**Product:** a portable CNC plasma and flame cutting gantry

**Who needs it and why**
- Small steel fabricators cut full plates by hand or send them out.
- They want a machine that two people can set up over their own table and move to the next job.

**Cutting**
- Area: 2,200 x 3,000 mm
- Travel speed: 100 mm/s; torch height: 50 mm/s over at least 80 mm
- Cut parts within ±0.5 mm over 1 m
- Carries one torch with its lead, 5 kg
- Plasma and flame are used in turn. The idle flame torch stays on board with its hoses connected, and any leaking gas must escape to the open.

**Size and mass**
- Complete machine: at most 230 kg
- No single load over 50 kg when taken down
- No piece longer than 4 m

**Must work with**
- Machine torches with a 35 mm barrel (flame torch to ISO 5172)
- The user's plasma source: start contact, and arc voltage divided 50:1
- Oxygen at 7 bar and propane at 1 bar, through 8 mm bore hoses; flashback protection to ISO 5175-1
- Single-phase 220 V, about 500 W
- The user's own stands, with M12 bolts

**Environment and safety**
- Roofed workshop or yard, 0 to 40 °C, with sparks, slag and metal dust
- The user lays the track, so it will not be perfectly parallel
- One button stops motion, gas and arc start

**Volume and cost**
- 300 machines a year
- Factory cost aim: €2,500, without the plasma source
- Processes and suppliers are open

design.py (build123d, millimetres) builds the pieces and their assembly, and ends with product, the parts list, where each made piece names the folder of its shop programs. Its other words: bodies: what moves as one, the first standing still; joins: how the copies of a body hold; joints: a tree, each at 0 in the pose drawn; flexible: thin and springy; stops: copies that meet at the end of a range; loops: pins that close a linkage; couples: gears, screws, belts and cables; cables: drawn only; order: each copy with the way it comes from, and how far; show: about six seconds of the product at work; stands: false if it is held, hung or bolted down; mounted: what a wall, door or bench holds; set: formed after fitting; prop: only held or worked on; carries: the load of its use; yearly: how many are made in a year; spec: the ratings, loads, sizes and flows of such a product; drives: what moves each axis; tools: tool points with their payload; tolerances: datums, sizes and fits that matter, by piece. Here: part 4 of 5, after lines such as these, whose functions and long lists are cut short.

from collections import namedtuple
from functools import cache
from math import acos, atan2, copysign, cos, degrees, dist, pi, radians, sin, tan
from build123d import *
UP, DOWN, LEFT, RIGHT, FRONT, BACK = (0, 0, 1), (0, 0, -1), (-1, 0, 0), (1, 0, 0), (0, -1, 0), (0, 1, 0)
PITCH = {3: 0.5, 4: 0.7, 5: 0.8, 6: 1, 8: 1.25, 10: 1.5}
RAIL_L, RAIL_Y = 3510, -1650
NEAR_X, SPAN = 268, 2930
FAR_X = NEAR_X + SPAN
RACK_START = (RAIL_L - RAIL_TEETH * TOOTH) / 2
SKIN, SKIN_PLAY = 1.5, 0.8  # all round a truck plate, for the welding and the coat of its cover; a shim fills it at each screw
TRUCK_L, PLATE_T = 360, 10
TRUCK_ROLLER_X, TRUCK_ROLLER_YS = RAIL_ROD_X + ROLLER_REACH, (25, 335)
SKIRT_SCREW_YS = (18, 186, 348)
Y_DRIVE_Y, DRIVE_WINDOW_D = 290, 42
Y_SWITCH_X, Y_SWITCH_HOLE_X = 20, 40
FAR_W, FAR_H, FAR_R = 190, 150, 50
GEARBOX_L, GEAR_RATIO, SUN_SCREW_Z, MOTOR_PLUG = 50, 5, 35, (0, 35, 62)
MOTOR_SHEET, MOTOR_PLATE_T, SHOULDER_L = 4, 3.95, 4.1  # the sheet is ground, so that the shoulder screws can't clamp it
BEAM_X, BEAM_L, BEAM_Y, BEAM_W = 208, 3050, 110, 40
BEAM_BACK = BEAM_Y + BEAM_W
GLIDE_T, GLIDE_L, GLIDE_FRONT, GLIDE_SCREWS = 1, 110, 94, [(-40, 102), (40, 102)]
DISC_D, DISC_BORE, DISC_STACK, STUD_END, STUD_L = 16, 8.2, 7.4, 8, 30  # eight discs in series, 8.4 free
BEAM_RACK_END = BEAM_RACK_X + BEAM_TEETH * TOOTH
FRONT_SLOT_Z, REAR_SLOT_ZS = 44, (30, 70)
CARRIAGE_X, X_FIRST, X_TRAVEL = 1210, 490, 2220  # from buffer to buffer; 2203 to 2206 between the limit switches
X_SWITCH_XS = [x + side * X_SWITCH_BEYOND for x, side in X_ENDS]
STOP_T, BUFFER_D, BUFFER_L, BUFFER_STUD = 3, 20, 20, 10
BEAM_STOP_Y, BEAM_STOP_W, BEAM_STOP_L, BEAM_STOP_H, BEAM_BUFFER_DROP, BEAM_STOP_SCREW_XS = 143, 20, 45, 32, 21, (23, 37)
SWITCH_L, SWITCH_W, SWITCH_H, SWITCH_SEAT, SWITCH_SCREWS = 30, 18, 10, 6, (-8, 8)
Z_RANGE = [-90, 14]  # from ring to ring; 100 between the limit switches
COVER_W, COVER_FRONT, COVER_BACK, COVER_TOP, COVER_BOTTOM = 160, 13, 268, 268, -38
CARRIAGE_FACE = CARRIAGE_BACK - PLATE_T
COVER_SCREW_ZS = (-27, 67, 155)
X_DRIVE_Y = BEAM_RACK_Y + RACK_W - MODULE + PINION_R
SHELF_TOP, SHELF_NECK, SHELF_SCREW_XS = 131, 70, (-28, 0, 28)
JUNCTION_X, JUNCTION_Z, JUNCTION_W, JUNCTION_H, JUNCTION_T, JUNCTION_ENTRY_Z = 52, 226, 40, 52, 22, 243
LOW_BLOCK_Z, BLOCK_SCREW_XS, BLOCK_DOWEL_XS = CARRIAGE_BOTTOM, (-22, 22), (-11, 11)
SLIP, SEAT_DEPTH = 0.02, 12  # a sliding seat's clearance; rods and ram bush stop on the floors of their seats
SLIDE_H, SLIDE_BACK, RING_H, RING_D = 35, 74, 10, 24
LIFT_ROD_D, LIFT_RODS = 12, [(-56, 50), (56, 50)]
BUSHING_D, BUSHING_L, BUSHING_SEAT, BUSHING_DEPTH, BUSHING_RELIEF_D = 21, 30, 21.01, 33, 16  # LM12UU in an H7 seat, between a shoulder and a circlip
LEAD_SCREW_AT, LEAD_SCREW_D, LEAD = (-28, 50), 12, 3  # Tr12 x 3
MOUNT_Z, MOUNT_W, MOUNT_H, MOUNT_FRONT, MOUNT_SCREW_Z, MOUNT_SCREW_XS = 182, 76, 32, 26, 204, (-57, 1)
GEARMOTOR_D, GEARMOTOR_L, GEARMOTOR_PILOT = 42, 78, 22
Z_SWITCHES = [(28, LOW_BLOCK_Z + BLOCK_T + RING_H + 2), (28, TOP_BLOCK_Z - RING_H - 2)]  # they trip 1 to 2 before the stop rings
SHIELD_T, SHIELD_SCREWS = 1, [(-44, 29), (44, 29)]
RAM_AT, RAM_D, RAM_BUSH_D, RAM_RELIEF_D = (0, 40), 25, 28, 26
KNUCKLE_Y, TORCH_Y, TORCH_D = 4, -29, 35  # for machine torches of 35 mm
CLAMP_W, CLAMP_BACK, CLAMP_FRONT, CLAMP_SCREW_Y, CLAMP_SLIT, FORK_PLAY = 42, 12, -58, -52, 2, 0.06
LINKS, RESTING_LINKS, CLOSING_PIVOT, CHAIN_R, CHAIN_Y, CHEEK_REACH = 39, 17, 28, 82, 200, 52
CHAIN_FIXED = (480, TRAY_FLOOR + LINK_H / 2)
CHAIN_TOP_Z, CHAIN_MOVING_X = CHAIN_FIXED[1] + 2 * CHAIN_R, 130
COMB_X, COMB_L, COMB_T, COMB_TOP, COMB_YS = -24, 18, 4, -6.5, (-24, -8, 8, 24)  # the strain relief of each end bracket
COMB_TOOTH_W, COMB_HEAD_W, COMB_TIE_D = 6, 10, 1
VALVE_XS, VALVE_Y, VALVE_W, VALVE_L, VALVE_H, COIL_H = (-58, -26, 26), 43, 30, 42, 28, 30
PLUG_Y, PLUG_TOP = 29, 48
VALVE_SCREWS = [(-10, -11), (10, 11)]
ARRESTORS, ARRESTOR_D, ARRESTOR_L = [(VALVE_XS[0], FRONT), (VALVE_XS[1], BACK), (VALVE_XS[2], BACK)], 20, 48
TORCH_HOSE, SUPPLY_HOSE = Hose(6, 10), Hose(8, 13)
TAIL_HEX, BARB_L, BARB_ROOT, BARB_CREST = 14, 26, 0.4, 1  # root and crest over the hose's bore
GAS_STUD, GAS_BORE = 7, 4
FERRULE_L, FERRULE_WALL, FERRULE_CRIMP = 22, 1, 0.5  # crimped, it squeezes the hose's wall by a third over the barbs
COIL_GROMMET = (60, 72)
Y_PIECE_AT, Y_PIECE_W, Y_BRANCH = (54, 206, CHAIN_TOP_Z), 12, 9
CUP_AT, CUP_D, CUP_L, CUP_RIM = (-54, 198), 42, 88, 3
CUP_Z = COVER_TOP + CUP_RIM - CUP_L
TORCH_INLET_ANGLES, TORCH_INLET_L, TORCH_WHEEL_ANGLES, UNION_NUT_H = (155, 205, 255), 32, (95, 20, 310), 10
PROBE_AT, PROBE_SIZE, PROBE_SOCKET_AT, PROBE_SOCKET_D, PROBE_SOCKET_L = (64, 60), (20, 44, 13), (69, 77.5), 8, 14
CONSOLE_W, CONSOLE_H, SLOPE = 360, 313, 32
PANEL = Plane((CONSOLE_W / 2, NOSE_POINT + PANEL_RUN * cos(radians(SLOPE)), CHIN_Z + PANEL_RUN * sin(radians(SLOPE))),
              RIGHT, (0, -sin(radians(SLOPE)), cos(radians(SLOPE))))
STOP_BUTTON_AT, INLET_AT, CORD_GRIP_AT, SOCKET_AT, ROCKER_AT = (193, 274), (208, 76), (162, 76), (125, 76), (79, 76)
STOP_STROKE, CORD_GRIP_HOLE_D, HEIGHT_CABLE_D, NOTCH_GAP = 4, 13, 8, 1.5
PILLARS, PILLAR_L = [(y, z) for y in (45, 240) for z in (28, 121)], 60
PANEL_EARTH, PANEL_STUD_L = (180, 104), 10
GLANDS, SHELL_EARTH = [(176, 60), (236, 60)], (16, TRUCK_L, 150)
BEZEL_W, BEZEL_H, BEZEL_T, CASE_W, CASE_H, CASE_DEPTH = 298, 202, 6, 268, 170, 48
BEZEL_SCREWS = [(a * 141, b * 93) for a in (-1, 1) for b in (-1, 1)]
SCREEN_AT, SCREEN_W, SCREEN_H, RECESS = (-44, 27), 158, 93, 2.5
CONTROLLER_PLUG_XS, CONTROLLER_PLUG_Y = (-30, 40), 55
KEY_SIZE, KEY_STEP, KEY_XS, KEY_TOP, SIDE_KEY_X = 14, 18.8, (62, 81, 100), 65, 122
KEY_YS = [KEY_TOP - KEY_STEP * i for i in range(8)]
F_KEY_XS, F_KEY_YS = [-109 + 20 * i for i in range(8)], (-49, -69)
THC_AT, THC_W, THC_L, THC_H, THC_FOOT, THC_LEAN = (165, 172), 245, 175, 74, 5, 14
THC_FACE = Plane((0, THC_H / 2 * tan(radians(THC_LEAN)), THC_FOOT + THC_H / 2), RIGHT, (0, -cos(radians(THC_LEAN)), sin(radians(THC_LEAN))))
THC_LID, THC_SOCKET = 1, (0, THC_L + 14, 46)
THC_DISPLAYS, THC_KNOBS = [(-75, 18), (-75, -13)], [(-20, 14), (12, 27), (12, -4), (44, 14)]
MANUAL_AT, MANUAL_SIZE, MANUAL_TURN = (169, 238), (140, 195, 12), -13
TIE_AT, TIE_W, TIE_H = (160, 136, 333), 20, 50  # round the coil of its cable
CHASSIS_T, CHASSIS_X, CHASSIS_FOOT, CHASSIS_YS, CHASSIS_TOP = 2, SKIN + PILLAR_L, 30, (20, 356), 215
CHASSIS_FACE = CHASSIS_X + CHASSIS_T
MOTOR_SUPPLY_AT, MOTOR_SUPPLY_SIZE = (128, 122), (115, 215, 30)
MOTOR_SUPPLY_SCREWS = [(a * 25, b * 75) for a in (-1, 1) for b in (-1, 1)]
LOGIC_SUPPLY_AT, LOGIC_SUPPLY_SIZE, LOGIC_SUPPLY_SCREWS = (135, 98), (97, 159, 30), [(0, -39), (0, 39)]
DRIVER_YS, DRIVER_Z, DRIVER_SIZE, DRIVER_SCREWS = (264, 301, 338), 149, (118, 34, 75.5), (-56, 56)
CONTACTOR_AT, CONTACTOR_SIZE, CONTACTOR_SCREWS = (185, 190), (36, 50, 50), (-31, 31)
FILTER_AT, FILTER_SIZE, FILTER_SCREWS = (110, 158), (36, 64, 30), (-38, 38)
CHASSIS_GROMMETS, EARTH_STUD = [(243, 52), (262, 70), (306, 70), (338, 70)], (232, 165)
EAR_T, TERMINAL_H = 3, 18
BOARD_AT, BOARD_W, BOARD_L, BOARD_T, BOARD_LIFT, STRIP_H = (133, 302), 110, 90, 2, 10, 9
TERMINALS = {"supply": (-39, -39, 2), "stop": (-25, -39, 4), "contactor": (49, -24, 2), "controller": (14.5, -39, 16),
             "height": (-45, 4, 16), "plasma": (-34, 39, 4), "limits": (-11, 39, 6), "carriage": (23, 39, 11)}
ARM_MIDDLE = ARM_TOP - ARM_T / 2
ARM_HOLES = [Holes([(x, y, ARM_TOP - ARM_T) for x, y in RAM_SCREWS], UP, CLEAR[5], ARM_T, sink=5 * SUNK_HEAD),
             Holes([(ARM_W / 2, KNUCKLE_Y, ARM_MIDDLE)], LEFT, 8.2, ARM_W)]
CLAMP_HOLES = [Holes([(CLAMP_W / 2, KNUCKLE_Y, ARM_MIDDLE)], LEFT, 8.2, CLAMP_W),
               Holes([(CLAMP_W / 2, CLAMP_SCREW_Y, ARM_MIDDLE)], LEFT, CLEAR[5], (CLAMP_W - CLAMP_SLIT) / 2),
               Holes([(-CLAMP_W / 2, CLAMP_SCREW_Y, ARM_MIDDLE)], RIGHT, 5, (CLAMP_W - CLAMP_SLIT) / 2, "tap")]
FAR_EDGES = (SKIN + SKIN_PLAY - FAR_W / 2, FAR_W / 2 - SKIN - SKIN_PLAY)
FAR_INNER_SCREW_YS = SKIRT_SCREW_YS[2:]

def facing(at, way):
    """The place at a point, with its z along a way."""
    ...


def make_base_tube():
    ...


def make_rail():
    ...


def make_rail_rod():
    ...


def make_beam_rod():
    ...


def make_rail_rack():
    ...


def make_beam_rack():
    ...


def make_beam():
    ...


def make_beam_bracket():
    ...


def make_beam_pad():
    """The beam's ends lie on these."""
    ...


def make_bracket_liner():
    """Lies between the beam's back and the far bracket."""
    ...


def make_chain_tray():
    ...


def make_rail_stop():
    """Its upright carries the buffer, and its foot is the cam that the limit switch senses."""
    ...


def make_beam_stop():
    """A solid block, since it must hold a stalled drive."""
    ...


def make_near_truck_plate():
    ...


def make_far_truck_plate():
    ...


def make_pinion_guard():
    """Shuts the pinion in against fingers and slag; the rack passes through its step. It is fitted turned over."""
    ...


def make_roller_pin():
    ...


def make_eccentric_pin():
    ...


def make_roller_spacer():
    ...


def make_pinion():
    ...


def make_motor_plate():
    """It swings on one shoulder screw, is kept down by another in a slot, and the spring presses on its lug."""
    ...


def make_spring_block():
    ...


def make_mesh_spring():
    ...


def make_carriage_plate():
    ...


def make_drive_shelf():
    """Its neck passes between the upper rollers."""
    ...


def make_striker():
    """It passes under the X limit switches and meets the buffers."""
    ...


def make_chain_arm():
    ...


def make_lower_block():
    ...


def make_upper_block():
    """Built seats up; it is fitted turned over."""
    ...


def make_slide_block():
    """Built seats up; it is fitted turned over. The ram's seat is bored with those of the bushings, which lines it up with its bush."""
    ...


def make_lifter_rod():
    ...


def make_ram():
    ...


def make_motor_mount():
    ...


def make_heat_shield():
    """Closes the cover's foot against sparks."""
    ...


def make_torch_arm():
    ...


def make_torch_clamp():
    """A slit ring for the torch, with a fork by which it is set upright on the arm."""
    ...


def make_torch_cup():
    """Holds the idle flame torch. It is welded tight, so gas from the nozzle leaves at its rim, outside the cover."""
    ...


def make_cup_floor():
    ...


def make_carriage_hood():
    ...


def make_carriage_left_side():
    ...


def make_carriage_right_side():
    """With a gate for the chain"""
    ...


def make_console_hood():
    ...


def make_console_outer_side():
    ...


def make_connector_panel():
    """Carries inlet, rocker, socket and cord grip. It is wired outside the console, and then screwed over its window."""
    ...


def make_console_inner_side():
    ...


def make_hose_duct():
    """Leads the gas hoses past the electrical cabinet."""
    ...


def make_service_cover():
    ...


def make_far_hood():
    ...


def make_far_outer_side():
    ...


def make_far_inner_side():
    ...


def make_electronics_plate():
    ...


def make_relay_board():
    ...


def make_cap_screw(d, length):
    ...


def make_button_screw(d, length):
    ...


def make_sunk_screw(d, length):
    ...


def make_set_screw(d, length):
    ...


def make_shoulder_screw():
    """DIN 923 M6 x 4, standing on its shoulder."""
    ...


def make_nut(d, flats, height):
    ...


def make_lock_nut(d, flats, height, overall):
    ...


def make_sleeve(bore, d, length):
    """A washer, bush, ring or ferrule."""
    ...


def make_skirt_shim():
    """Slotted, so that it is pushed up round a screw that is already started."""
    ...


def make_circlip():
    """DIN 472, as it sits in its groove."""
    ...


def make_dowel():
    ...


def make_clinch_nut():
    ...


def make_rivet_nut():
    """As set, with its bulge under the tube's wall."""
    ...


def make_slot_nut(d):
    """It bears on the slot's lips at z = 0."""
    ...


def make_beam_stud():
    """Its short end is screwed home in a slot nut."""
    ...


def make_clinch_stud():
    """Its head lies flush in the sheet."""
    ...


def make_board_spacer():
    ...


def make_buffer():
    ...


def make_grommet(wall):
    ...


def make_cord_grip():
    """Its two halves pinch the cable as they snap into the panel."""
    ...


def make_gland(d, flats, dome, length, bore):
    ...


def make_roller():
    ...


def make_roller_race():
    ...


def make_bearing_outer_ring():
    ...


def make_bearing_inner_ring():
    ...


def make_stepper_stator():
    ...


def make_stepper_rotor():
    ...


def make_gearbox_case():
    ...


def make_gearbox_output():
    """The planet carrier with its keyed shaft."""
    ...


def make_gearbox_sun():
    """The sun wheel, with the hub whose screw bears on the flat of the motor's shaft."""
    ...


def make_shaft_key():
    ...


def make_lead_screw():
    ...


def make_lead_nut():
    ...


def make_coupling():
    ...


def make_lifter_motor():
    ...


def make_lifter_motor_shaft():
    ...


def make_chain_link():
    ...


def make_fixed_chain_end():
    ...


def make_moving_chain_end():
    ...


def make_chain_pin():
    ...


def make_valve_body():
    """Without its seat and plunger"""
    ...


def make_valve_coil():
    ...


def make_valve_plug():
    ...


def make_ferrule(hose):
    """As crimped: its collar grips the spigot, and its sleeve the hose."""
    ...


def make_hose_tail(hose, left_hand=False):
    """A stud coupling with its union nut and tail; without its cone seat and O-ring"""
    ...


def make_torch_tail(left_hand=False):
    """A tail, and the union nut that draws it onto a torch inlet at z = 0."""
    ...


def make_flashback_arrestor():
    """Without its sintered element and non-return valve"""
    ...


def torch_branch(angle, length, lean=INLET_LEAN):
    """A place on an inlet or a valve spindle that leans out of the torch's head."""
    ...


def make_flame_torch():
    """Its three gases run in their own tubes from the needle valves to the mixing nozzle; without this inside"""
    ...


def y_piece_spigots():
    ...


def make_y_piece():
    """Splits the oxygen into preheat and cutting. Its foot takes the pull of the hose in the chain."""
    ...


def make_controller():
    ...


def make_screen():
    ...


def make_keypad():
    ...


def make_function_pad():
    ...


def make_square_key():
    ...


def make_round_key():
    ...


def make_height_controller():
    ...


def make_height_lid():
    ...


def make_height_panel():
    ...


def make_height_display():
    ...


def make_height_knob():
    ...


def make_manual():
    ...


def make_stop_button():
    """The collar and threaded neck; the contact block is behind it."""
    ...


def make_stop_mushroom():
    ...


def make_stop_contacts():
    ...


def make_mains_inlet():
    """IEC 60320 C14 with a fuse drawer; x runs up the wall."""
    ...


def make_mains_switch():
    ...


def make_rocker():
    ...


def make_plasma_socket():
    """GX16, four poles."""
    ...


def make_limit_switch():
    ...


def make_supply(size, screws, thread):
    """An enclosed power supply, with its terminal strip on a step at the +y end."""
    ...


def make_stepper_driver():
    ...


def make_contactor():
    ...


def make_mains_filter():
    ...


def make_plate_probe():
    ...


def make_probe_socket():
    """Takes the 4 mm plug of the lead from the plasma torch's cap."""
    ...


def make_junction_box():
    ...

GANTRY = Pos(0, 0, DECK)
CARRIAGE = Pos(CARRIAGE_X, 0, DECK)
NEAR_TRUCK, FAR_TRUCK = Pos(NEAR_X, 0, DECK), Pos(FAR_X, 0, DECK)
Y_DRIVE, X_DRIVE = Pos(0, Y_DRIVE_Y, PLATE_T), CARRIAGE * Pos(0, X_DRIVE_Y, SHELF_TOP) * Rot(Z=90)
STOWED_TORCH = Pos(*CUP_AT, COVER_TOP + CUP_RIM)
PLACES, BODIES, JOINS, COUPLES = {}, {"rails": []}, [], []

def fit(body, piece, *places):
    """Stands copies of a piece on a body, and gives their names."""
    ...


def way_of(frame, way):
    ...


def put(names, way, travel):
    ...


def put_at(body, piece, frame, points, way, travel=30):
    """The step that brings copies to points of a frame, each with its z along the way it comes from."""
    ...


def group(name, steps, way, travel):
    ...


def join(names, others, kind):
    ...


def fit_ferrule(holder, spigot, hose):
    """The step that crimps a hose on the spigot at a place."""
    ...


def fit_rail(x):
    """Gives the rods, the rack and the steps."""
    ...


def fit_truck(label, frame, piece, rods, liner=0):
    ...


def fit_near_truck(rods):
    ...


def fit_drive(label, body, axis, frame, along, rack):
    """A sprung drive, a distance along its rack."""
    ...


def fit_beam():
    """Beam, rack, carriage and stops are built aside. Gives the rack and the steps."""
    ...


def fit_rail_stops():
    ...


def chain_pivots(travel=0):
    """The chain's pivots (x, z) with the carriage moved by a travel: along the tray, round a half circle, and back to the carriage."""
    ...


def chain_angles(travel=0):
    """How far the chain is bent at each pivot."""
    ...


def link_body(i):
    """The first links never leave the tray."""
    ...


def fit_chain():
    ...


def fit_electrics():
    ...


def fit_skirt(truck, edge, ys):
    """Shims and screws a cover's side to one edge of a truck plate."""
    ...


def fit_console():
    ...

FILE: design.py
def fit_controller():
    panel = GANTRY * PANEL.location
    floor = panel * Pos(0, 0, BEZEL_T - RECESS)
    first, second, third = KEY_XS
    keys = {"Number key": [(x, y) for x in KEY_XS for y in KEY_YS[:4] + KEY_YS[7:]] + [(second, KEY_YS[5]), (third, KEY_YS[5]), (second, KEY_YS[6])],
            "Letter key": [(SIDE_KEY_X, y) for y in KEY_YS[:4]],
            "Edit key": [(x, KEY_YS[4]) for x in (second, third, SIDE_KEY_X)],
            "Lift key": [(first, y) for y in KEY_YS[4:7]] + [(third, KEY_YS[6])],
            "Function key": [(x, F_KEY_YS[0]) for x in F_KEY_XS],
            "Gas key": [(x, F_KEY_YS[1]) for x in F_KEY_XS[2:-1]],
            "Close key": [(F_KEY_XS[-1], F_KEY_YS[1])],
            "Start key": [(SIDE_KEY_X, KEY_YS[5] - 4)],
            "Halt key": [(SIDE_KEY_X, KEY_YS[7] + 4)]}
    parts = fit("gantry", "Controller", panel) + [name for piece in ("Screen", "Keypad", "Function pad") for name in fit("gantry", piece, floor)]
    for piece, spots in keys.items():
        parts += fit("gantry", piece, *[floor * Pos(x, y, 1) for x, y in spots])
    return [put(parts, PANEL.z_dir, 80), put_at("gantry", "Black screw", floor, [(x, y, 0) for x, y in BEZEL_SCREWS], UP)]


def fit_height_controller():
    case = GANTRY * Pos(*THC_AT, CONSOLE_H)
    face, top = case * THC_FACE.location, THC_FOOT + THC_H
    parts = (fit("gantry", "Height controller", case) + fit("gantry", "Height lid", case * Pos(0, 0, top)) + fit("gantry", "Height panel", face)
             + fit("gantry", "Height display", *[face * Pos(x, y, 1) for x, y in THC_DISPLAYS])
             + fit("gantry", "Height knob", *[face * Pos(x, y, 1) for x, y in THC_KNOBS]))
    manual = fit("gantry", "Manual", GANTRY * Pos(*MANUAL_AT, CONSOLE_H + top + THC_LID) * Rot(Z=MANUAL_TURN))
    join([parts[0], *manual], ["Console hood-1", parts[1]], "rests")
    return [put(parts, UP, 30), put(manual, UP, 20)]


def fit_far_cover():
    hood = fit("gantry", "Far hood", FAR_TRUCK)
    inner = fit("gantry", "Far inner side", FAR_TRUCK * Pos(-FAR_W / 2, 0))
    outer = fit("gantry", "Far outer side", FAR_TRUCK * Pos(FAR_W / 2 - SKIN, 0))
    join(inner + outer, hood, "weld")  # TIG, ground flush
    return [*group("far cover", [{"put": hood}, put(inner, LEFT, 20), put(outer, RIGHT, 20)], UP, FAR_H + 10),
            *fit_skirt(FAR_TRUCK, FAR_EDGES[0], FAR_INNER_SCREW_YS), *fit_skirt(FAR_TRUCK, FAR_EDGES[1], SKIRT_SCREW_YS)]


def fit_carriage_cover():
    """The valves are screwed to the cover before it goes on."""
    hood = fit("carriage", "Carriage hood", CARRIAGE)
    left = fit("carriage", "Carriage left side", CARRIAGE * Pos(-COVER_W / 2, 0))
    right = fit("carriage", "Carriage right side", CARRIAGE * Pos(COVER_W / 2 - SKIN, 0))
    join(left + right, hood, "weld")  # TIG, ground flush
    cup_place = CARRIAGE * Pos(*CUP_AT, CUP_Z)
    cup, floor = fit("carriage", "Torch cup", cup_place), fit("carriage", "Cup floor", cup_place * Pos(0, 0, -SKIN))
    join(floor + hood, cup, "weld")  # TIG, all round
    steps = [{"put": hood}, *group("torch cup", [{"put": cup}, put(floor, DOWN, 20)], UP, CUP_L + 10), put(left, LEFT, 20), put(right, RIGHT, 20),
             put_at("carriage", "Grommet", CARRIAGE, [(*COIL_GROMMET, COVER_TOP)], UP)]
    for x in VALVE_XS:
        valve = CARRIAGE * Pos(x, VALVE_Y, COVER_TOP)
        coil = valve * Pos(0, 0, VALVE_H)
        steps += [put(fit("carriage", "Valve body", valve) + fit("carriage", "Valve coil", coil) + fit("carriage", "Valve plug", coil), UP, 90),
                  put_at("carriage", "Cover screw", valve, [(u, v, -SKIN) for u, v in VALVE_SCREWS], DOWN)]
        for way in (FRONT, BACK):
            port = valve * facing((0, way[1] * VALVE_L / 2, VALVE_H / 2), way)
            if (x, way) in ARRESTORS:
                steps.append(put(fit("carriage", "Flashback arrestor" if way == BACK else "Outlet arrestor", port), way, 20))
                port *= Pos(0, 0, ARRESTOR_L)
            fuel_tail = ("Supply tail", SUPPLY_HOSE) if way == BACK else ("Fuel hose tail", TORCH_HOSE)
            piece, hose = fuel_tail if x == VALVE_XS[-1] else ("Hose tail", TORCH_HOSE)
            tail = fit("carriage", piece, port)
            steps += [put(tail, way, 20), fit_ferrule(tail, port * Pos(0, 0, TAIL_HEX), hose)]
    return [*group("carriage cover", steps, UP, 320),
            *[put_at("carriage", "Black screw", CARRIAGE, [(s * COVER_W / 2, CARRIAGE_FACE + PLATE_T / 2, z) for z in COVER_SCREW_ZS], (s, 0, 0)) for s in (-1, 1)]]


def fit_flame_torch():
    """It hangs in its cup by its head. For flame cutting it is lifted out, with its hoses on, and set in the clamp."""
    place = CARRIAGE * STOWED_TORCH
    torch = fit("carriage", "Flame torch", place)
    join(torch, ["Torch cup-1"], "rests")
    steps = [{"put": torch}]
    for angle, piece in zip(TORCH_INLET_ANGLES, ("Fuel torch tail", "Torch tail", "Torch tail")):
        inlet = place * torch_branch(angle, TORCH_INLET_L)
        tail = fit("carriage", piece, inlet)
        steps += [put(tail, way_of(inlet, UP), 20), fit_ferrule(tail, inlet * Pos(0, 0, UNION_NUT_H - GAS_STUD), TORCH_HOSE)]
    return group("flame torch", steps, UP, CUP_L + 10)


def fit_torch_clamp():
    return [put(fit("ram", "Torch arm", CARRIAGE), DOWN, 20), put_at("ram", "Arm screw", CARRIAGE, ARM_HOLES[0].mouths, DOWN),
            put(fit("ram", "Torch clamp", CARRIAGE), FRONT, 40),
            put_at("ram", "Knuckle bolt", CARRIAGE, [(-CLAMP_W / 2, KNUCKLE_Y, ARM_MIDDLE)], LEFT, 60),
            put_at("ram", "Knuckle nut", CARRIAGE, CLAMP_HOLES[0].mouths, RIGHT), put_at("ram", "Clamp screw", CARRIAGE, CLAMP_HOLES[1].mouths, RIGHT, 50)]


def fit_machine():
    near_rods, near_rack, near_rail = fit_rail(NEAR_X)
    far_rods, far_rack, far_rail = fit_rail(FAR_X)
    trucks = fit_near_truck(near_rods) + group("far truck", fit_truck("far", FAR_TRUCK, "Far truck plate", far_rods, GLIDE_T), FRONT, TRUCK_L - RAIL_Y + 20)
    beam_rack, beam = fit_beam()
    along_rail, along_beam = Y_DRIVE_Y - RAIL_Y - RACK_START, BEAM_RACK_END - CARRIAGE_X
    return [*near_rail, *far_rail, *trucks, *beam, *fit_rail_stops(),
            *fit_drive("near", "gantry", "Y", NEAR_TRUCK * Y_DRIVE, along_rail, near_rack),
            *fit_drive("far", "gantry", "Y", FAR_TRUCK * Y_DRIVE, along_rail, far_rack),
            *fit_drive("carriage", "carriage", "X", X_DRIVE, along_beam, beam_rack),
            *fit_chain(), *fit_electrics(), *fit_console(), *fit_controller(), *fit_far_cover(), *fit_carriage_cover(),
            *fit_flame_torch(), *fit_torch_clamp(), *fit_height_controller()]


ORDER = fit_machine()


# ---------------------------------------------------------------- Cables and hoses

BLUE_HOSE, RED_HOSE, GREY_CABLE, BLACK_CABLE, EARTH_WIRE = "#2b4f8a rubber", "#b32a34 rubber", "#8a857f plastic", "black rubber", "#8fae3a plastic"
MULTICORE_LANE, MOTOR_LANE, OXYGEN_LANE, FUEL_LANE = 176, 192, Y_PIECE_AT[1], 222  # side by side in the chain
LANE_D = {MULTICORE_LANE: 9, MOTOR_LANE: 6, OXYGEN_LANE: SUPPLY_HOSE.d, FUEL_LANE: SUPPLY_HOSE.d}


def spot(body, frame, point, way):
    return [body, [round(v, 2) for v in (frame * Pos(point)).position], way_of(frame, Vector(way).normalized())]


def laid(body, frame, radius, *corners):
    """A cable laid straight from corner to corner, with bends of one radius."""
    corners = [Vector(c) for c in corners]
    spots = [spot(body, frame, corners[0], corners[1] - corners[0])]
    for before, corner, after in zip(corners, corners[1:], corners[2:]):
        into, out = (corner - before).normalized(), (after - corner).normalized()
        short = radius * tan(radians(into.get_angle(out)) / 2)
        spots += [spot(body, frame, corner - into * short, into), spot(body, frame, corner + out * short, out)]
    return spots + [spot(body, frame, corners[-1], corners[-1] - corners[-2])]


def hung(body, frame, start, end, *points):
    """A hose or cable that hangs free through points, leaving along start and arriving along end."""
    points = [Vector(p) for p in points]
    ways = [(b - a).normalized() + (c - b).normalized() for a, b, c in zip(points, points[1:], points[2:])]
    return [spot(body, frame, p, way) for p, way in zip(points, [start, *ways, end])]


def on_combs(lane):
    """Where a hose or cable lies on the comb of the fixed and of the moving chain end."""
    return [Vector(x + COMB_X + COMB_L / 2, lane, z + COMB_TOP + LANE_D[lane] / 2) for x, z in chain_pivots()[::LINKS]]


def in_chain(lane):
    pivots, (fixed, moving) = [Vector(x, lane, z) for x, z in chain_pivots()], on_combs(lane)
    return [spot("gantry", GANTRY, fixed, RIGHT), *[spot(link_body(i), GANTRY, (a + b) / 2, b - a) for i, (a, b) in enumerate(zip(pivots, pivots[1:]))],
            spot("carriage", GANTRY, moving, LEFT)]


def cable(d, finish, *stretches):
    return {"d": d, "finish": finish, "through": [s for stretch in stretches for s in stretch]}


def wire(d, finish, *corners):
    return cable(d, finish, laid("gantry", GANTRY, 3.3 * d, *corners))


def terminal(name, height, shift=0):
    """The corner over a socket of the relay board, and the cable's end on it."""
    x, y = BOARD_AT[0] + TERMINALS[name][0] + shift, BOARD_AT[1] + TERMINALS[name][1]
    return (x, y, height), (x, y, PLATE_T + BOARD_LIFT + BOARD_T + STRIP_H)


def crimped(spigot, way):
    """The length of a hose that lies in its ferrule: leaving the spigot (UP) or arriving on it (DOWN)."""
    return [spot("carriage", CARRIAGE * spigot, (0, 0, z), way) for z in (BARB_L - FERRULE_L + FERRULE_WALL, BARB_L)][::way[2]]


def link_hose(finish, first, last, *points):
    """A hose that hangs through points, from one spigot of the carriage to another."""
    start, end = ((spigot * Pos(0, 0, BARB_L)).position for spigot in (first, last))
    return cable(TORCH_HOSE.d, finish, crimped(first, UP),
                 hung("carriage", CARRIAGE, way_of(first, UP), way_of(last, DOWN), start, *points, end)[1:-1], crimped(last, DOWN))


def valve_spigot(x, way):
    reach = VALVE_L / 2 + TAIL_HEX + ARRESTOR_L * ((x, way) in ARRESTORS)
    return facing((x, VALVE_Y + way[1] * reach, COVER_TOP + VALVE_H / 2), way)


def gas_hoses():
    low, top = CHAIN_FIXED[1], CHAIN_TOP_Z
    cutting, preheat, fuel = VALVE_XS
    stem, front_branch, rear_branch = (Pos(Y_PIECE_AT) * place for place, _ in y_piece_spigots())
    torch = [STOWED_TORCH * torch_branch(a, TORCH_INLET_L + UNION_NUT_H - GAS_STUD) for a in TORCH_INLET_ANGLES]
    fuel_inlet = valve_spigot(fuel, BACK)
    # The supply hoses' free ends are tucked back into the duct until they are joined to the regulators.
    return [
        cable(SUPPLY_HOSE.d, BLUE_HOSE,
              hung("gantry", GANTRY, LEFT, RIGHT, (70, 390, 200), (22, 390, 199), (-17, 390, 160), (-44, 384, 75), (-84, 372, 60), (-132, 366, 106),
                   (-144, 370, 172), (-113, 376, 218), (-50, 380, 234), (10, 380, 236)),
              laid("gantry", GANTRY, 44, (60, 380, 236), (394, 380, 236), (394, OXYGEN_LANE, 236), (394, OXYGEN_LANE, low), (450, OXYGEN_LANE, low)),
              in_chain(OXYGEN_LANE), crimped(stem, DOWN)),
        cable(SUPPLY_HOSE.d, RED_HOSE,
              hung("gantry", GANTRY, LEFT, RIGHT, (70, 371, 196), (26, 371, 195), (-15, 371, 156), (-37, 366, 70), (-70, 376, 26), (-97, 388, 70),
                   (-97, 386, 150), (-60, 378, 201), (10, 376, 218)),
              laid("gantry", GANTRY, 44, (60, 376, 218), (378, 376, 218), (394, FUEL_LANE, 190), (394, FUEL_LANE, low), (450, FUEL_LANE, low)),
              in_chain(FUEL_LANE),
              hung("carriage", CARRIAGE, LEFT, FRONT, (104, FUEL_LANE, top), (58, 220, 244), (31, 194, 274), (fuel_inlet * Pos(0, 0, BARB_L)).position)[:-1],
              crimped(fuel_inlet, DOWN)),
        # Both oxygen links keep clear of the hot X motor.
        link_hose(BLUE_HOSE, rear_branch, valve_spigot(preheat, BACK), (-3, 216, 233), (-18, 209, 254), (-21, 184, 278)),
        link_hose(BLUE_HOSE, front_branch, valve_spigot(cutting, BACK), (-6, 199, 241), (1, 210, 324), (-8, 178, 342), (-54, 122, 286)),
        link_hose(BLUE_HOSE, valve_spigot(cutting, FRONT), torch[1], (-58, -100, 266), (-63, -116, 204), (-75, -95, 132), (-96, -10, 66), (-126, 60, 82),
                  (-138, 140, 172), (-142, 162, 242), (-150, 160, 316), (-126, 167, 357)),
        link_hose(BLUE_HOSE, valve_spigot(preheat, FRONT), torch[2], (-26, -84, 268), (-34, -113, 194), (-53, -88, 122), (-80, -21, 82), (-97, 73, 101),
                  (-114, 130, 210), (-148, 129, 312), (-127, 154, 376)),
        link_hose(RED_HOSE, valve_spigot(fuel, FRONT), torch[0], (26, -84, 266), (2, -130, 214), (-44, -140, 166), (-98, -100, 140), (-120, -10, 156),
                  (-138, 70, 233), (-165, 127, 335), (-129, 192, 370))]


def carriage_cables():
    low, top, plug_z = CHAIN_FIXED[1], CHAIN_TOP_Z, SHELF_TOP + MOTOR_PLATE_T + GEARBOX_L + MOTOR_PLUG[2]
    box_y, box_low, box_left = CARRIAGE_FACE - JUNCTION_T / 2, JUNCTION_Z - JUNCTION_H / 2, JUNCTION_X - JUNCTION_W / 2
    driver, motor_z = CHASSIS_FACE + DRIVER_SIZE[2] + 10, MOUNT_Z + STOP_T + GEARMOTOR_L - 18
    (_, low_switch), (_, top_switch) = Z_SWITCHES
    probe_low, probe_top = (PROBE_AT[1] + s * PROBE_SIZE[1] / 2 for s in (-1, 1))
    return [
        cable(LANE_D[MULTICORE_LANE], BLACK_CABLE,  # multicore
              laid("gantry", GANTRY, 30, *terminal("carriage", 66)[::-1], (215, 280, 66), (215, MULTICORE_LANE, low), (420, MULTICORE_LANE, low)), in_chain(MULTICORE_LANE),
              hung("carriage", CARRIAGE, LEFT, FRONT, (90, MULTICORE_LANE, top), (54, 140, 236), (JUNCTION_X, 102, JUNCTION_ENTRY_Z), (JUNCTION_X, CARRIAGE_FACE, JUNCTION_ENTRY_Z))),
        cable(LANE_D[MOTOR_LANE], BLACK_CABLE,  # X motor
              laid("gantry", GANTRY, 20, (driver, DRIVER_YS[0], 128), (185, DRIVER_YS[0], 128), (235, GLANDS[1][0], low), (388, GLANDS[1][0], low),
                   (412, MOTOR_LANE, low - 8), (440, MOTOR_LANE, low - 4)), in_chain(MOTOR_LANE),
              hung("carriage", CARRIAGE, LEFT, LEFT, (104, MOTOR_LANE, top - 3), (68, 174, 237), (MOTOR_PLUG[1], X_DRIVE_Y, plug_z))),
        cable(4, BLACK_CABLE, hung("carriage", CARRIAGE, LEFT, LEFT, (box_left, box_y - 6, motor_z), (LEAD_SCREW_AT[0] + 24, LEAD_SCREW_AT[1], motor_z))),
        cable(3, BLACK_CABLE, laid("carriage", CARRIAGE, 10, (*PROBE_SOCKET_AT, LOW_BLOCK_Z - SHIELD_T + PROBE_SOCKET_L), (*PROBE_SOCKET_AT, probe_low))),
        cable(3, GREY_CABLE, laid("carriage", CARRIAGE, 10, (*PROBE_SOCKET_AT, probe_top), (*PROBE_SOCKET_AT, 158), (64, 72, 178), (64, 72, box_low))),
        cable(3, GREY_CABLE, laid("carriage", CARRIAGE, 10, (38, 80, low_switch + SWITCH_W / 2), (38, 82, 76), (73, 82, 108), (73, 82, 150), (56, 78, 175), (56, 78, box_low))),
        cable(3, GREY_CABLE, laid("carriage", CARRIAGE, 10, (40, 80, top_switch + SWITCH_W / 2), (40, 80, 155), (48, 78, 175), (48, 78, box_low)))]


def probe_return():
    """The probe's second sensing lead, to the junction box's earth terminal; and the tail of the multicore's earth core, to the earth stud"""
    probe_top, box_low = PROBE_AT[1] + PROBE_SIZE[1] / 2, JUNCTION_Z - JUNCTION_H / 2
    return [cable(2, BLACK_CABLE, laid("carriage", CARRIAGE, 10, (72.5, 74.5, probe_top), (72.5, 74.5, 160), (69, 67, 180), (69, 67, box_low))),
            wire(2, EARTH_WIRE, *terminal("carriage", 44, -10)[::-1], (118, 240, 44), (118, *EARTH_STUD), (CHASSIS_FACE + 2, *EARTH_STUD))]


def coil_wires():
    """Two leads to each valve's plug, from the junction box up through the cover's grommet."""
    wires = []
    for x, angle, crest in zip(VALVE_XS, (30, 90, 150), (370, 364, 356)):
        for side, finish in ((-1, "#3f9a58 plastic"), (1, "#cdb53c plastic")):
            u, v = COIL_GROMMET[0] + 2.5 * cos(radians(angle)), COIL_GROMMET[1] + 2.5 * side * sin(radians(angle))
            wires.append(cable(2, finish, hung("carriage", CARRIAGE, UP, DOWN, (u, v, JUNCTION_Z + JUNCTION_H / 2), (u, v, 290), (u, v, 338),
                                               ((u + x) / 2, v + 3 * side, crest), (x, VALVE_Y + PLUG_Y + 2 * side, COVER_TOP + VALVE_H + PLUG_TOP))))
    return wires


def height_cable():
    """From the relay board out through the wall and over the slope; its spare length lies coiled round the height controller."""
    middle, turns = Vector(THC_AT[0], THC_AT[1] + THC_L / 2), []
    for lap in range(5):
        for step in range(12):
            angle, spread = radians(30 * step - 75), 5 * (lap % 2) - lap
            across, along = (copysign(abs(f(angle)) ** 0.62, f(angle)) for f in (cos, sin))
            turns.append(middle + Vector((158 + spread) * across, (122 + spread) * along, CONSOLE_H + 5 + HEIGHT_CABLE_D * (lap + step / 12)))
    socket = Vector(*THC_AT, CONSOLE_H) + Vector(THC_SOCKET)
    y, z = CHASSIS_GROMMETS[2]
    return cable(HEIGHT_CABLE_D, GREY_CABLE,
                 laid("gantry", GANTRY, 25, *terminal("height", z)[::-1], (30, y, z), (36, 250, 42), (50, 210, 48), (50, *CORD_GRIP_AT), (-6, *CORD_GRIP_AT)),
                 hung("gantry", GANTRY, UP, FRONT, (-30, 146, 106), (-15, 143, 194), (-15, 138, 274), (6, 132, 309), (58, 134, 312), (130, 134, 315), *turns[:-7],
                      socket + Vector(78, 32, -4), socket + Vector(26, 40, 0), socket))


def cable_tie():
    y, z = TIE_W / 2, TIE_H / 2
    return cable(2.5, "white nylon", laid("gantry", GANTRY * Pos(TIE_AT), 8, (0, y, 0), (0, y, -z), (0, -y, -z), (0, -y, z), (3, y, z), (3, y, -6)))


def chain_ties():
    """At both ends of the chain each hose and cable is strapped to its tooth of the comb"""
    ties, drop = [], COMB_T + COMB_TOOTH_W / 2
    for lane, d in LANE_D.items():
        r = (d + COMB_TIE_D) / 2
        loop = [((0, r, 0), DOWN), ((0, r, -drop), DOWN), ((0, 0, -drop - r), FRONT), ((0, -r, -drop), UP),
                ((0, -r, 0), UP), ((0, 0, r), BACK), ((COMB_TIE_D, r, 0), DOWN)]
        ties += [cable(COMB_TIE_D, "black nylon", [spot(body, GANTRY * Pos(at), point, way) for point, way in loop])
                 for body, at in zip(("gantry", "carriage"), on_combs(lane))]
    return ties

def console_cables():
    driver, supply_y, supply_z = CHASSIS_FACE + DRIVER_SIZE[2] + 10, MOTOR_SUPPLY_AT[1] + MOTOR_SUPPLY_SIZE[1] / 2 - 7, PLATE_T + TERMINAL_H
    logic_x, logic_y = CHASSIS_FACE + TERMINAL_H, LOGIC_SUPPLY_AT[0] + LOGIC_SUPPLY_SIZE[1] / 2 - 7
    contactor, plug_z, plug_y = CHASSIS_FACE + CONTACTOR_SIZE[2], PLATE_T + MOTOR_PLATE_T + GEARBOX_L + MOTOR_PLUG[2], Y_DRIVE_Y - MOTOR_PLUG[1]
    filter_y, filter_z = FILTER_AT
    mains, stop, _, plasma = CHASSIS_GROMMETS
    inlet, rocker, socket = 22 - SKIN, 24 - SKIN, 10 - SKIN

    def controller(socket, shift=0):
        x = CONTROLLER_PLUG_XS[socket] + shift
        return [PANEL.from_local_coords((x, CONTROLLER_PLUG_Y, -CASE_DEPTH - depth)) for depth in (8, 50)]

    def y_switch(end, height):
        y, hole = TRUCK_ROLLER_YS[end], NEAR_X + Y_SWITCH_HOLE_X
        return (NEAR_X + Y_SWITCH_X + SWITCH_W / 2, y, -6), (hole, y, -6), (hole, y, height)

    def x_switch(end):
        """Its lead lies in the beam's lower slot, and passes the console's wall in it."""
        x, y, z = X_SWITCH_XS[end], BEAM_BACK - 6, REAR_SLOT_ZS[0] - 2 + 4 * end
        return ((x, BEAM_STOP_Y + SWITCH_W / 2, 6), (x, 168, 6), (x - 25, 160, z), (x - 55, y, z), (345, y, z), (342, 170, z), (335, 216, z + 24), (200, 216, z + 24), (180, 310, z + 24))

    return [
        # mains: inlet, switch, filter, both supplies; earth to the connector panel, the electronics plate and the shell. The panel's leads let it come out 100.
        wire(5, BLACK_CABLE, (inlet, INLET_AT[0], 84), (42, INLET_AT[0], 90), (42, 145, 122), (44, ROCKER_AT[0], 72), (rocker, ROCKER_AT[0], 68)),
        wire(5, BLACK_CABLE, (rocker, ROCKER_AT[0], 85), (42, ROCKER_AT[0], 85), (40, 16, 85), (40, 16, filter_z - 10), (40, filter_y - FILTER_SIZE[1] / 2, filter_z - 10)),
        wire(5, BLACK_CABLE, (40, filter_y + FILTER_SIZE[1] / 2, filter_z - 10), (40, 226, filter_z - 10), (36, *mains), (100, *mains), (120, supply_y, mains[1]), (120, supply_y, supply_z)),
        wire(5, BLACK_CABLE, (104, supply_y, supply_z), (104, logic_y, 70), (logic_x, logic_y, 70)),
        wire(3, EARTH_WIRE, (inlet, INLET_AT[0] - 8, 76), (33, INLET_AT[0] - 8, 76), (30, *PANEL_EARTH), (PANEL_STUD_L - SKIN, *PANEL_EARTH)),
        wire(3, EARTH_WIRE, (inlet, INLET_AT[0] + 8, 76), (35, INLET_AT[0] + 8, 76), (26, 226, 104), (26, 290, 104), (26, 290, EARTH_STUD[1]), (26, *EARTH_STUD),
             (CHASSIS_FACE - 12, *EARTH_STUD)),
        wire(3, EARTH_WIRE, (CHASSIS_FACE - 9, EARTH_STUD[0] + 2, EARTH_STUD[1]), (CHASSIS_FACE - 9, 270, EARTH_STUD[1]),
             Vector(SHELL_EARTH) - Vector(0, 45), Vector(SHELL_EARTH) - Vector(0, 12)),
        # 36 V: supply, contactor, drivers
        wire(5, RED_HOSE, (172, supply_y, supply_z), (172, 170, 180), (contactor, 170, 180)),
        *[wire(4, RED_HOSE, (contactor, 186 + 7 * i, 180), (195 + 6 * i, 186 + 7 * i, 180), (195 + 6 * i, y, 110), (driver, y, 110)) for i, y in enumerate(DRIVER_YS)],
        # 24 V: supply, stop button, contactor's coil, controller with its inputs and outputs, plasma start and arc voltage
        wire(4, RED_HOSE, (logic_x, logic_y, 125), (110, logic_y, 125), (100, 236, 76), *terminal("supply", 60)),
        wire(5, BLACK_CABLE, (35, STOP_BUTTON_AT[0] + 18, STOP_BUTTON_AT[1]), (35, stop[0], STOP_BUTTON_AT[1]), (35, *stop), *terminal("stop", stop[1])),
        wire(4, BLACK_CABLE, (contactor, 200, 200), (130, 200, 200), (130, 250, 80), *terminal("contactor", 76)),
        wire(8, GREY_CABLE, *controller(0), (160, 215, 100), *terminal("controller", 62)),
        wire(5, BLACK_CABLE, (socket, *SOCKET_AT), (28, *SOCKET_AT), (20, 170, 36), (20, 280, 44), (40, *plasma), (78, *plasma), *terminal("plasma", plasma[1])),
        # step and direction, and the two Y motors
        *[wire(4, GREY_CABLE, *controller(1, 10 * (i - 1)), (200 + 10 * i, y, 178), (driver, y, 178)) for i, y in enumerate(DRIVER_YS)],
        wire(6, BLACK_CABLE, (driver, DRIVER_YS[2], 128), (224, DRIVER_YS[2], 128), (224, 228, plug_z), (NEAR_X, 228, plug_z), (NEAR_X, plug_y, plug_z)),
        wire(6, BLACK_CABLE, (driver, DRIVER_YS[1], 128), (178, DRIVER_YS[1], 128), (182, 130, 56), (BEAM_X + BEAM_L + 26, 130, 56),
             (BEAM_X + BEAM_L + 26, 225, plug_z), (FAR_X, 225, plug_z), (FAR_X, plug_y, plug_z)),
        # limit switches
        wire(3, GREY_CABLE, *y_switch(0, 46), (192, TRUCK_ROLLER_YS[0], 46), (190, 322, 46), *terminal("limits", 46, -8)),
        wire(3, GREY_CABLE, *y_switch(1, 42), (170, 330, 42), *terminal("limits", 42, -3)),
        *[wire(3, GREY_CABLE, *x_switch(end), *terminal("limits", 52 + 4 * end, 8 - 5 * end)) for end in (0, 1)]]


CABLES = [*gas_hoses(), *carriage_cables(), *coil_wires(), height_cable(), *console_cables(), cable_tie(), *probe_return(), *chain_ties()]



def move_to(x, y, z, seconds):
    bent = [b - a for a, b in zip(chain_angles(), chain_angles(x))]
    chain = {f"chain {i}": round(bent[i], 4) for i in range(RESTING_LINKS, LINKS + 1) if i != CLOSING_PIVOT}
    return {"move": {"X": x, "Y": y, "Z": z, **chain}, "seconds": seconds, "steady": True}


def cutting_show():
    run, rise, radius, strokes = 300, 450, 150, 40
    low, high = Z_RANGE[0] + 10, Z_RANGE[1] - 5
    approach = [(run * i / strokes, rise * i / strokes) for i in range(strokes + 1)]
    circle = [(run + radius * (1 - cos(radians(a))), rise - radius * sin(radians(a))) for a in range(3, 361, 3)]
    return [*[move_to(x, y, 0, 0.035) for x, y in approach[1:]], move_to(run, rise, low, 0.7),
            *[move_to(round(x, 2), round(y, 2), low, 0.025) for x, y in circle], move_to(run, rise, high, 0.7),
            *[move_to(x, y, high * x / run, 0.03) for x, y in approach[-2::-1]]]


# ---------------------------------------------------------------- Bought units

def unit(name, finish, material, grams, *threads):
    return {"bought": name, "finish": finish, "material": material, "grams": grams, **({"threads": list(threads)} if threads else {})}


def thread(male, d, start, end, pitch=None):
    return {"male": male, "d": d, "pitch": pitch or PITCH[d], "from": list(start), "to": list(end)}


def tapped(d, z0, z1, at=(0, 0), pitch=None):
    return thread(False, d, (*at, z0), (*at, z1), pitch)


def stud(d, z0, z1, pitch=None):
    return thread(True, d, (0, 0, z0), (0, 0, z1), pitch)


def valve_mouth(x, way):
    return list((CARRIAGE * valve_spigot(x, way) * Pos(0, 0, -TAIL_HEX / 2)).position)


YELLOW, STEEL, BALL_STEEL, SHEET = "#e0ac14 paint", "steel C45", "bearing steel 100Cr6", "steel DC01"
ROLLER = "track roller LFR5201-10-2RS, double-row ball bearing 12 x 35 x 15.9, for a 10 mm rod"
STEPPER = "stepper motor NEMA 23, 57 x 76, 1.9 N m, 3 A, 36 V drive"
GEARBOX = "planetary gearbox 5:1 for NEMA 23, 12 N m, keyed 12 mm shaft"
GEARMOTOR = "DC gear motor 42 mm, 24 V 25 W, 1000 rpm, 0.17 N m"
LEAD_SCREW = "lead screw Tr12x3 with turned ends and flanged bronze nut"
CHAIN = "drag chain 40 x 60, pitch 68, R 82, 39 links, end brackets with strain relief combs"
VALVE = "solenoid gas valve 2/2, normally closed, 24 V 6 W, 10 bar, M10x1 ports, with plug"
CONTROLLER = "CNC cutting controller F2100, 7 inch, with keys, 24 V 20 W"
HEIGHT_CONTROLLER = "arc voltage torch height controller with touch sensing, 50:1 input, 24 V, motor output 4 A"
STOP_BUTTON = "emergency stop button 22 mm, 40 mm mushroom, latching, twist to release"
MAINS_SWITCH = "rocker switch KCD4, 2 poles, lit, 250 V 16 A"


def copies(piece, shape):
    return [place * shape for place in PLACES[piece]]


if __name__ == "__main__":
    assembly = Compound(children=[
        *copies("Base tube", make_base_tube()),  # Base tube
        *copies("Rail", make_rail()),  # Rail
        *copies("Rail rod", make_rail_rod()),  # Rail rod
        *copies("Rail rack", make_rail_rack()),  # Rail rack
        *copies("Rail stop", make_rail_stop()),  # Rail stop
        *copies("Near truck plate", make_near_truck_plate()),  # Near truck plate
        *copies("Far truck plate", make_far_truck_plate()),  # Far truck plate
        *copies("Pinion guard", make_pinion_guard()),  # Pinion guard
        *copies("Roller pin", make_roller_pin()),  # Roller pin
        *copies("Eccentric pin", make_eccentric_pin()),  # Eccentric pin
        *copies("Roller spacer", make_roller_spacer()),  # Roller spacer
        *copies("Beam bracket", make_beam_bracket()),  # Beam bracket
        *copies("Beam pad", make_beam_pad()),  # Beam pad
        *copies("Bracket liner", make_bracket_liner()),  # Bracket liner
        *copies("Beam", make_beam()),  # Beam
        *copies("Beam rod", make_beam_rod()),  # Beam rod
        *copies("Beam rack", make_beam_rack()),  # Beam rack
        *copies("Beam stop", make_beam_stop()),  # Beam stop
        *copies("Chain tray", make_chain_tray()),  # Chain tray
        *copies("Pinion", make_pinion()),  # Pinion
        *copies("Motor plate", make_motor_plate()),  # Motor plate
        *copies("Spring block", make_spring_block()),  # Spring block
        *copies("Mesh spring", make_mesh_spring()),  # Mesh spring
        *copies("Carriage plate", make_carriage_plate()),  # Carriage plate
        *copies("Drive shelf", make_drive_shelf()),  # Drive shelf
        *copies("Striker", make_striker()),  # Striker
        *copies("Chain arm", make_chain_arm()),  # Chain arm
        *copies("Lower block", make_lower_block()),  # Lower block
        *copies("Upper block", make_upper_block()),  # Upper block
        *copies("Slide block", make_slide_block()),  # Slide block
        *copies("Lifter rod", make_lifter_rod()),  # Lifter rod
        *copies("Ram", make_ram()),  # Ram
        *copies("Motor mount", make_motor_mount()),  # Motor mount
        *copies("Heat shield", make_heat_shield()),  # Heat shield
        *copies("Torch arm", make_torch_arm()),  # Torch arm
        *copies("Torch clamp", make_torch_clamp()),  # Torch clamp
        *copies("Torch cup", make_torch_cup()),  # Torch cup
        *copies("Cup floor", make_cup_floor()),  # Cup floor
        *copies("Carriage hood", make_carriage_hood()),  # Carriage hood
        *copies("Carriage left side", make_carriage_left_side()),  # Carriage left side
        *copies("Carriage right side", make_carriage_right_side()),  # Carriage right side
        *copies("Console hood", make_console_hood()),  # Console hood
        *copies("Console outer side", make_console_outer_side()),  # Console outer side
        *copies("Console inner side", make_console_inner_side()),  # Console inner side
        *copies("Service cover", make_service_cover()),  # Service cover
        *copies("Connector panel", make_connector_panel()),  # Connector panel
        *copies("Far hood", make_far_hood()),  # Far hood
        *copies("Far inner side", make_far_inner_side()),  # Far inner side
        *copies("Far outer side", make_far_outer_side()),  # Far outer side
        *copies("Hose duct", make_hose_duct()),  # Hose duct
        *copies("Electronics plate", make_electronics_plate()),  # Electronics plate
        *copies("Relay board", make_relay_board()),  # Relay board
        *copies("Rail bolt", make_button_screw(8, 45)),  # Rail bolt
        *copies("Beam stop screw", make_sunk_screw(5, 40)),  # Beam stop screw
        *copies("Guard screw", make_sunk_screw(4, 20)),  # Guard screw
        *copies("Rack screw", make_sunk_screw(4, 25)),  # Rack screw
        *copies("Stop screw", make_button_screw(5, 10)),  # Stop screw
        *copies("Bracket screw", make_cap_screw(8, 18)),  # Bracket screw
        *copies("Beam screw", make_cap_screw(8, 18)),  # Beam screw
        *copies("Tray screw", make_button_screw(6, 10)),  # Tray screw
        *copies("Switch screw", make_cap_screw(3, 12)),  # Switch screw
        *copies("Motor screw", make_cap_screw(4, 12)),  # Motor screw
        *copies("Gearbox screw", make_sunk_screw(4, 12)),  # Gearbox screw
        *copies("Set screw", make_set_screw(4, 5)),  # Set screw
        *copies("Rod screw", make_set_screw(5, 8)),  # Rod screw
        *copies("Spring screw", make_cap_screw(6, 65)),  # Spring screw
        *copies("Spring block screw", make_cap_screw(5, 35)),  # Spring block screw
        *copies("Shelf screw", make_sunk_screw(5, 20)),  # Shelf screw
        *copies("Block screw", make_cap_screw(5, 20)),  # Block screw
        *copies("Nut screw", make_cap_screw(4, 12)),  # Nut screw
        *copies("Ram screw", make_cap_screw(5, 35)),  # Ram screw
        *copies("Arm screw", make_sunk_screw(5, 25)),  # Arm screw
        *copies("Mount screw", make_cap_screw(5, 12)),  # Mount screw
        *copies("Small screw", make_cap_screw(3, 8)),  # Small screw
        *copies("Knuckle bolt", make_cap_screw(8, 55)),  # Knuckle bolt
        *copies("Clamp screw", make_cap_screw(5, 35)),  # Clamp screw
        *copies("Chain bolt", make_button_screw(5, 16)),  # Chain bolt
        *copies("Cover screw", make_button_screw(4, 8)),  # Cover screw
        *copies("Black screw", make_button_screw(4, 10)),  # Black screw
        *copies("Motor supply screw", make_button_screw(4, 14)),  # Motor supply screw
        *copies("Board screw", make_button_screw(3, 6)),  # Board screw
        *copies("Inlet screw", make_button_screw(3, 8)),  # Inlet screw
        *copies("Earth screw", make_button_screw(4, 12)),  # Earth screw
        *copies("Roller nut", make_lock_nut(10, 16, 8.4, 11.4)),  # Roller nut
        *copies("Knuckle nut", make_lock_nut(8, 13, 6.8, 9.2)),  # Knuckle nut
        *copies("Chain nut", make_lock_nut(5, 8, 4.7, 6.2)),  # Chain nut
        *copies("Buffer nut", make_lock_nut(6, 10, 5.2, 7)),  # Buffer nut
        *copies("Jam nut", make_nut(6, 10, 5.2)),  # Jam nut
        *copies("Inlet nut", make_nut(3, 5.5, 2.4)),  # Inlet nut
        *copies("Earth nut", make_nut(4, 7, 3.2)),  # Earth nut
        *copies("Roller washer", make_sleeve(10.5, 20, 2)),  # Roller washer
        *copies("Spring washer", make_sleeve(6.4, 12, 1.6)),  # Spring washer
        *copies("Dowel", make_dowel()),  # Dowel
        *copies("Clinch nut", make_clinch_nut()),  # Clinch nut
        *copies("Gland", make_gland(16, 19, 21.2, 25, 10)),  # Gland
        *copies("Cord grip", make_cord_grip()),  # Cord grip
        *copies("Bearing outer ring", make_bearing_outer_ring()),  # Bearing outer ring
        *copies("Bearing inner ring", make_bearing_inner_ring()),  # Bearing inner ring
        *copies("Gland nut", make_nut(16, 20, 4)),  # Gland nut
        *copies("Rivet nut", make_rivet_nut()),  # Rivet nut
        *copies("Shoulder screw", make_shoulder_screw()),  # Shoulder screw
        *copies("Beam nut", make_slot_nut(8)),  # Beam nut
        *copies("Beam stud", make_beam_stud()),  # Beam stud
        *copies("Disc springs", make_sleeve(DISC_BORE, DISC_D, DISC_STACK)),  # Disc springs
        *copies("Stud nut", make_lock_nut(8, 13, 6.8, 9.2)),  # Stud nut
        *copies("Panel stud", make_clinch_stud()),  # Panel stud
        *copies("Tray nut", make_slot_nut(6)),  # Tray nut
        *copies("Pillar", make_nut(4, 8, PILLAR_L)),  # Pillar
        *copies("Board spacer", make_board_spacer()),  # Board spacer
        *copies("Buffer", make_buffer()),  # Buffer
        *copies("Stop ring", make_sleeve(LIFT_ROD_D - 0.4, RING_D, RING_H)),  # Stop ring
        *copies("Grommet", make_grommet(SKIN)),  # Grommet
        *copies("Plate grommet", make_grommet(CHASSIS_T)),  # Plate grommet
        *copies("Roller", make_roller()),  # Roller
        *copies("Roller race", make_roller_race()),  # Roller race
        *copies("Stepper stator", make_stepper_stator()),  # Stepper stator
        *copies("Stepper rotor", make_stepper_rotor()),  # Stepper rotor
        *copies("Gearbox case", make_gearbox_case()),  # Gearbox case
        *copies("Gearbox output", make_gearbox_output()),  # Gearbox output
        *copies("Gearbox sun", make_gearbox_sun()),  # Gearbox sun
        *copies("Shaft key", make_shaft_key()),  # Shaft key
        *copies("Lead screw", make_lead_screw()),  # Lead screw
        *copies("Lead nut", make_lead_nut()),  # Lead nut
        *copies("Coupling", make_coupling()),  # Coupling
        *copies("Lifter motor", make_lifter_motor()),  # Lifter motor
        *copies("Lifter motor shaft", make_lifter_motor_shaft()),  # Lifter motor shaft
        *copies("Ball bushing", make_sleeve(LIFT_ROD_D + 0.03, BUSHING_D, BUSHING_L)),  # Ball bushing
        *copies("Circlip", make_circlip()),  # Circlip
        *copies("Skirt shim", make_skirt_shim()),  # Skirt shim
        *copies("Ram bush", make_sleeve(RAM_D + 0.08, RAM_BUSH_D + 0.06, SEAT_DEPTH)),  # Ram bush
        *copies("Chain link", make_chain_link()),  # Chain link
        *copies("Fixed chain end", make_fixed_chain_end()),  # Fixed chain end
        *copies("Moving chain end", make_moving_chain_end()),  # Moving chain end
        *copies("Chain pin", make_chain_pin()),  # Chain pin
        *copies("Valve body", make_valve_body()),  # Valve body
        *copies("Valve coil", make_valve_coil()),  # Valve coil
        *copies("Valve plug", make_valve_plug()),  # Valve plug
        *copies("Hose tail", make_hose_tail(TORCH_HOSE)),  # Hose tail
        *copies("Fuel hose tail", make_hose_tail(TORCH_HOSE, left_hand=True)),  # Fuel hose tail
        *copies("Supply tail", make_hose_tail(SUPPLY_HOSE, left_hand=True)),  # Supply tail
        *copies("Torch tail", make_torch_tail()),  # Torch tail
        *copies("Fuel torch tail", make_torch_tail(left_hand=True)),  # Fuel torch tail
        *copies("Ferrule", make_ferrule(TORCH_HOSE)),  # Ferrule
        *copies("Supply ferrule", make_ferrule(SUPPLY_HOSE)),  # Supply ferrule
        *copies("Flashback arrestor", make_flashback_arrestor()),  # Flashback arrestor
        *copies("Outlet arrestor", make_flashback_arrestor()),  # Outlet arrestor
        *copies("Flame torch", make_flame_torch()),  # Flame torch
        *copies("Y piece", make_y_piece()),  # Y piece
        *copies("Controller", make_controller()),  # Controller
        *copies("Screen", make_screen()),  # Screen
        *copies("Keypad", make_keypad()),  # Keypad
        *copies("Function pad", make_function_pad()),  # Function pad
        *copies("Number key", make_square_key()),  # Number key
        *copies("Letter key", make_square_key()),  # Letter key
        *copies("Edit key", make_square_key()),  # Edit key
        *copies("Lift key", make_square_key()),  # Lift key
        *copies("Function key", make_square_key()),  # Function key
        *copies("Gas key", make_square_key()),  # Gas key
        *copies("Close key", make_square_key()),  # Close key
        *copies("Start key", make_round_key()),  # Start key
        *copies("Halt key", make_round_key()),  # Halt key
        *copies("Height controller", make_height_controller()),  # Height controller
        *copies("Height lid", make_height_lid()),  # Height lid
        *copies("Height panel", make_height_panel()),  # Height panel
        *copies("Height display", make_height_display()),  # Height display
        *copies("Height knob", make_height_knob()),  # Height knob
        *copies("Manual", make_manual()),  # Manual
        *copies("Stop button", make_stop_button()),  # Stop button
        *copies("Stop mushroom", make_stop_mushroom()),  # Stop mushroom
        *copies("Stop contacts", make_stop_contacts()),  # Stop contacts
        *copies("Mains inlet", make_mains_inlet()),  # Mains inlet
        *copies("Mains switch", make_mains_switch()),  # Mains switch
        *copies("Rocker", make_rocker()),  # Rocker
        *copies("Plasma socket", make_plasma_socket()),  # Plasma socket
        *copies("Socket nut", make_nut(16, 19, 3)),  # Socket nut
        *copies("Limit switch", make_limit_switch()),  # Limit switch
        *copies("Motor supply", make_supply(MOTOR_SUPPLY_SIZE, MOTOR_SUPPLY_SCREWS, 4)),  # Motor supply
        *copies("Logic supply", make_supply(LOGIC_SUPPLY_SIZE, LOGIC_SUPPLY_SCREWS, 3)),  # Logic supply
        *copies("Stepper driver", make_stepper_driver()),  # Stepper driver
        *copies("Contactor", make_contactor()),  # Contactor
        *copies("Mains filter", make_mains_filter()),  # Mains filter
        *copies("Junction box", make_junction_box()),  # Junction box
        *copies("Plate probe", make_plate_probe()),  # Plate probe
        *copies("Probe socket", make_probe_socket()),  # Probe socket
        *copies("Probe socket nut", make_nut(PROBE_SOCKET_D, 10, 3)),  # Probe socket nut
    ])

product = {
    "name": "Portable CNC plasma and flame cutting gantry",
    "yearly": 300,
    "pieces": {
        "Base tube": {"folder": "base_tube", "material": "mild steel S235", "finish": "#3f2f2c paint"},
        "Rail": {"folder": "rail", "material": "aluminium 6063-T6", "finish": "aluminium", "set": True},
        "Rail rod": {"folder": "rail_rod", "material": "hardened shaft steel", "finish": "chrome"},
        "Rail rack": {"folder": "rail_rack", "material": "steel C45", "finish": "steel"},
        "Rail stop": {"folder": "rail_stop", "material": "mild steel S235", "finish": "zinc steel"},
        "Near truck plate": {"folder": "near_truck_plate", "material": "aluminium 6061-T6", "finish": "aluminium"},
        "Far truck plate": {"folder": "far_truck_plate", "material": "aluminium 6061-T6", "finish": "aluminium"},
        "Pinion guard": {"folder": "pinion_guard", "material": "aluminium 6061-T6", "finish": "aluminium"},
        "Roller pin": {"folder": "roller_pin", "material": "steel C45", "finish": "blackened steel"},
        "Eccentric pin": {"folder": "eccentric_pin", "material": "steel C45", "finish": "blackened steel"},
        "Roller spacer": {"folder": "roller_spacer", "material": "free-cutting steel 11SMnPb30", "finish": "blackened steel"},
        "Beam bracket": {"folder": "beam_bracket", "material": "mild steel S235", "finish": "zinc steel"},
        "Beam pad": {"folder": "beam_pad", "material": "acetal (POM)", "finish": "black plastic"},
        "Bracket liner": {"folder": "bracket_liner", "material": "acetal (POM)", "finish": "black plastic"},
        "Beam": {"folder": "beam", "material": "aluminium 6063-T6", "finish": "aluminium", "set": True},
        "Beam rod": {"folder": "beam_rod", "material": "hardened shaft steel", "finish": "chrome"},
        "Beam rack": {"folder": "beam_rack", "material": "steel C45", "finish": "steel"},
        "Beam stop": {"folder": "beam_stop", "material": "mild steel S235", "finish": "blackened steel"},
        "Chain tray": {"folder": "chain_tray", "material": "galvanised steel DX51D", "finish": "zinc steel"},
        "Pinion": {"folder": "pinion", "material": "steel C45", "finish": "blackened steel"},
        "Motor plate": {"folder": "motor_plate", "material": "mild steel S235", "finish": "blackened steel"},
        "Spring block": {"folder": "spring_block", "material": "aluminium 6061-T6", "finish": "aluminium"},
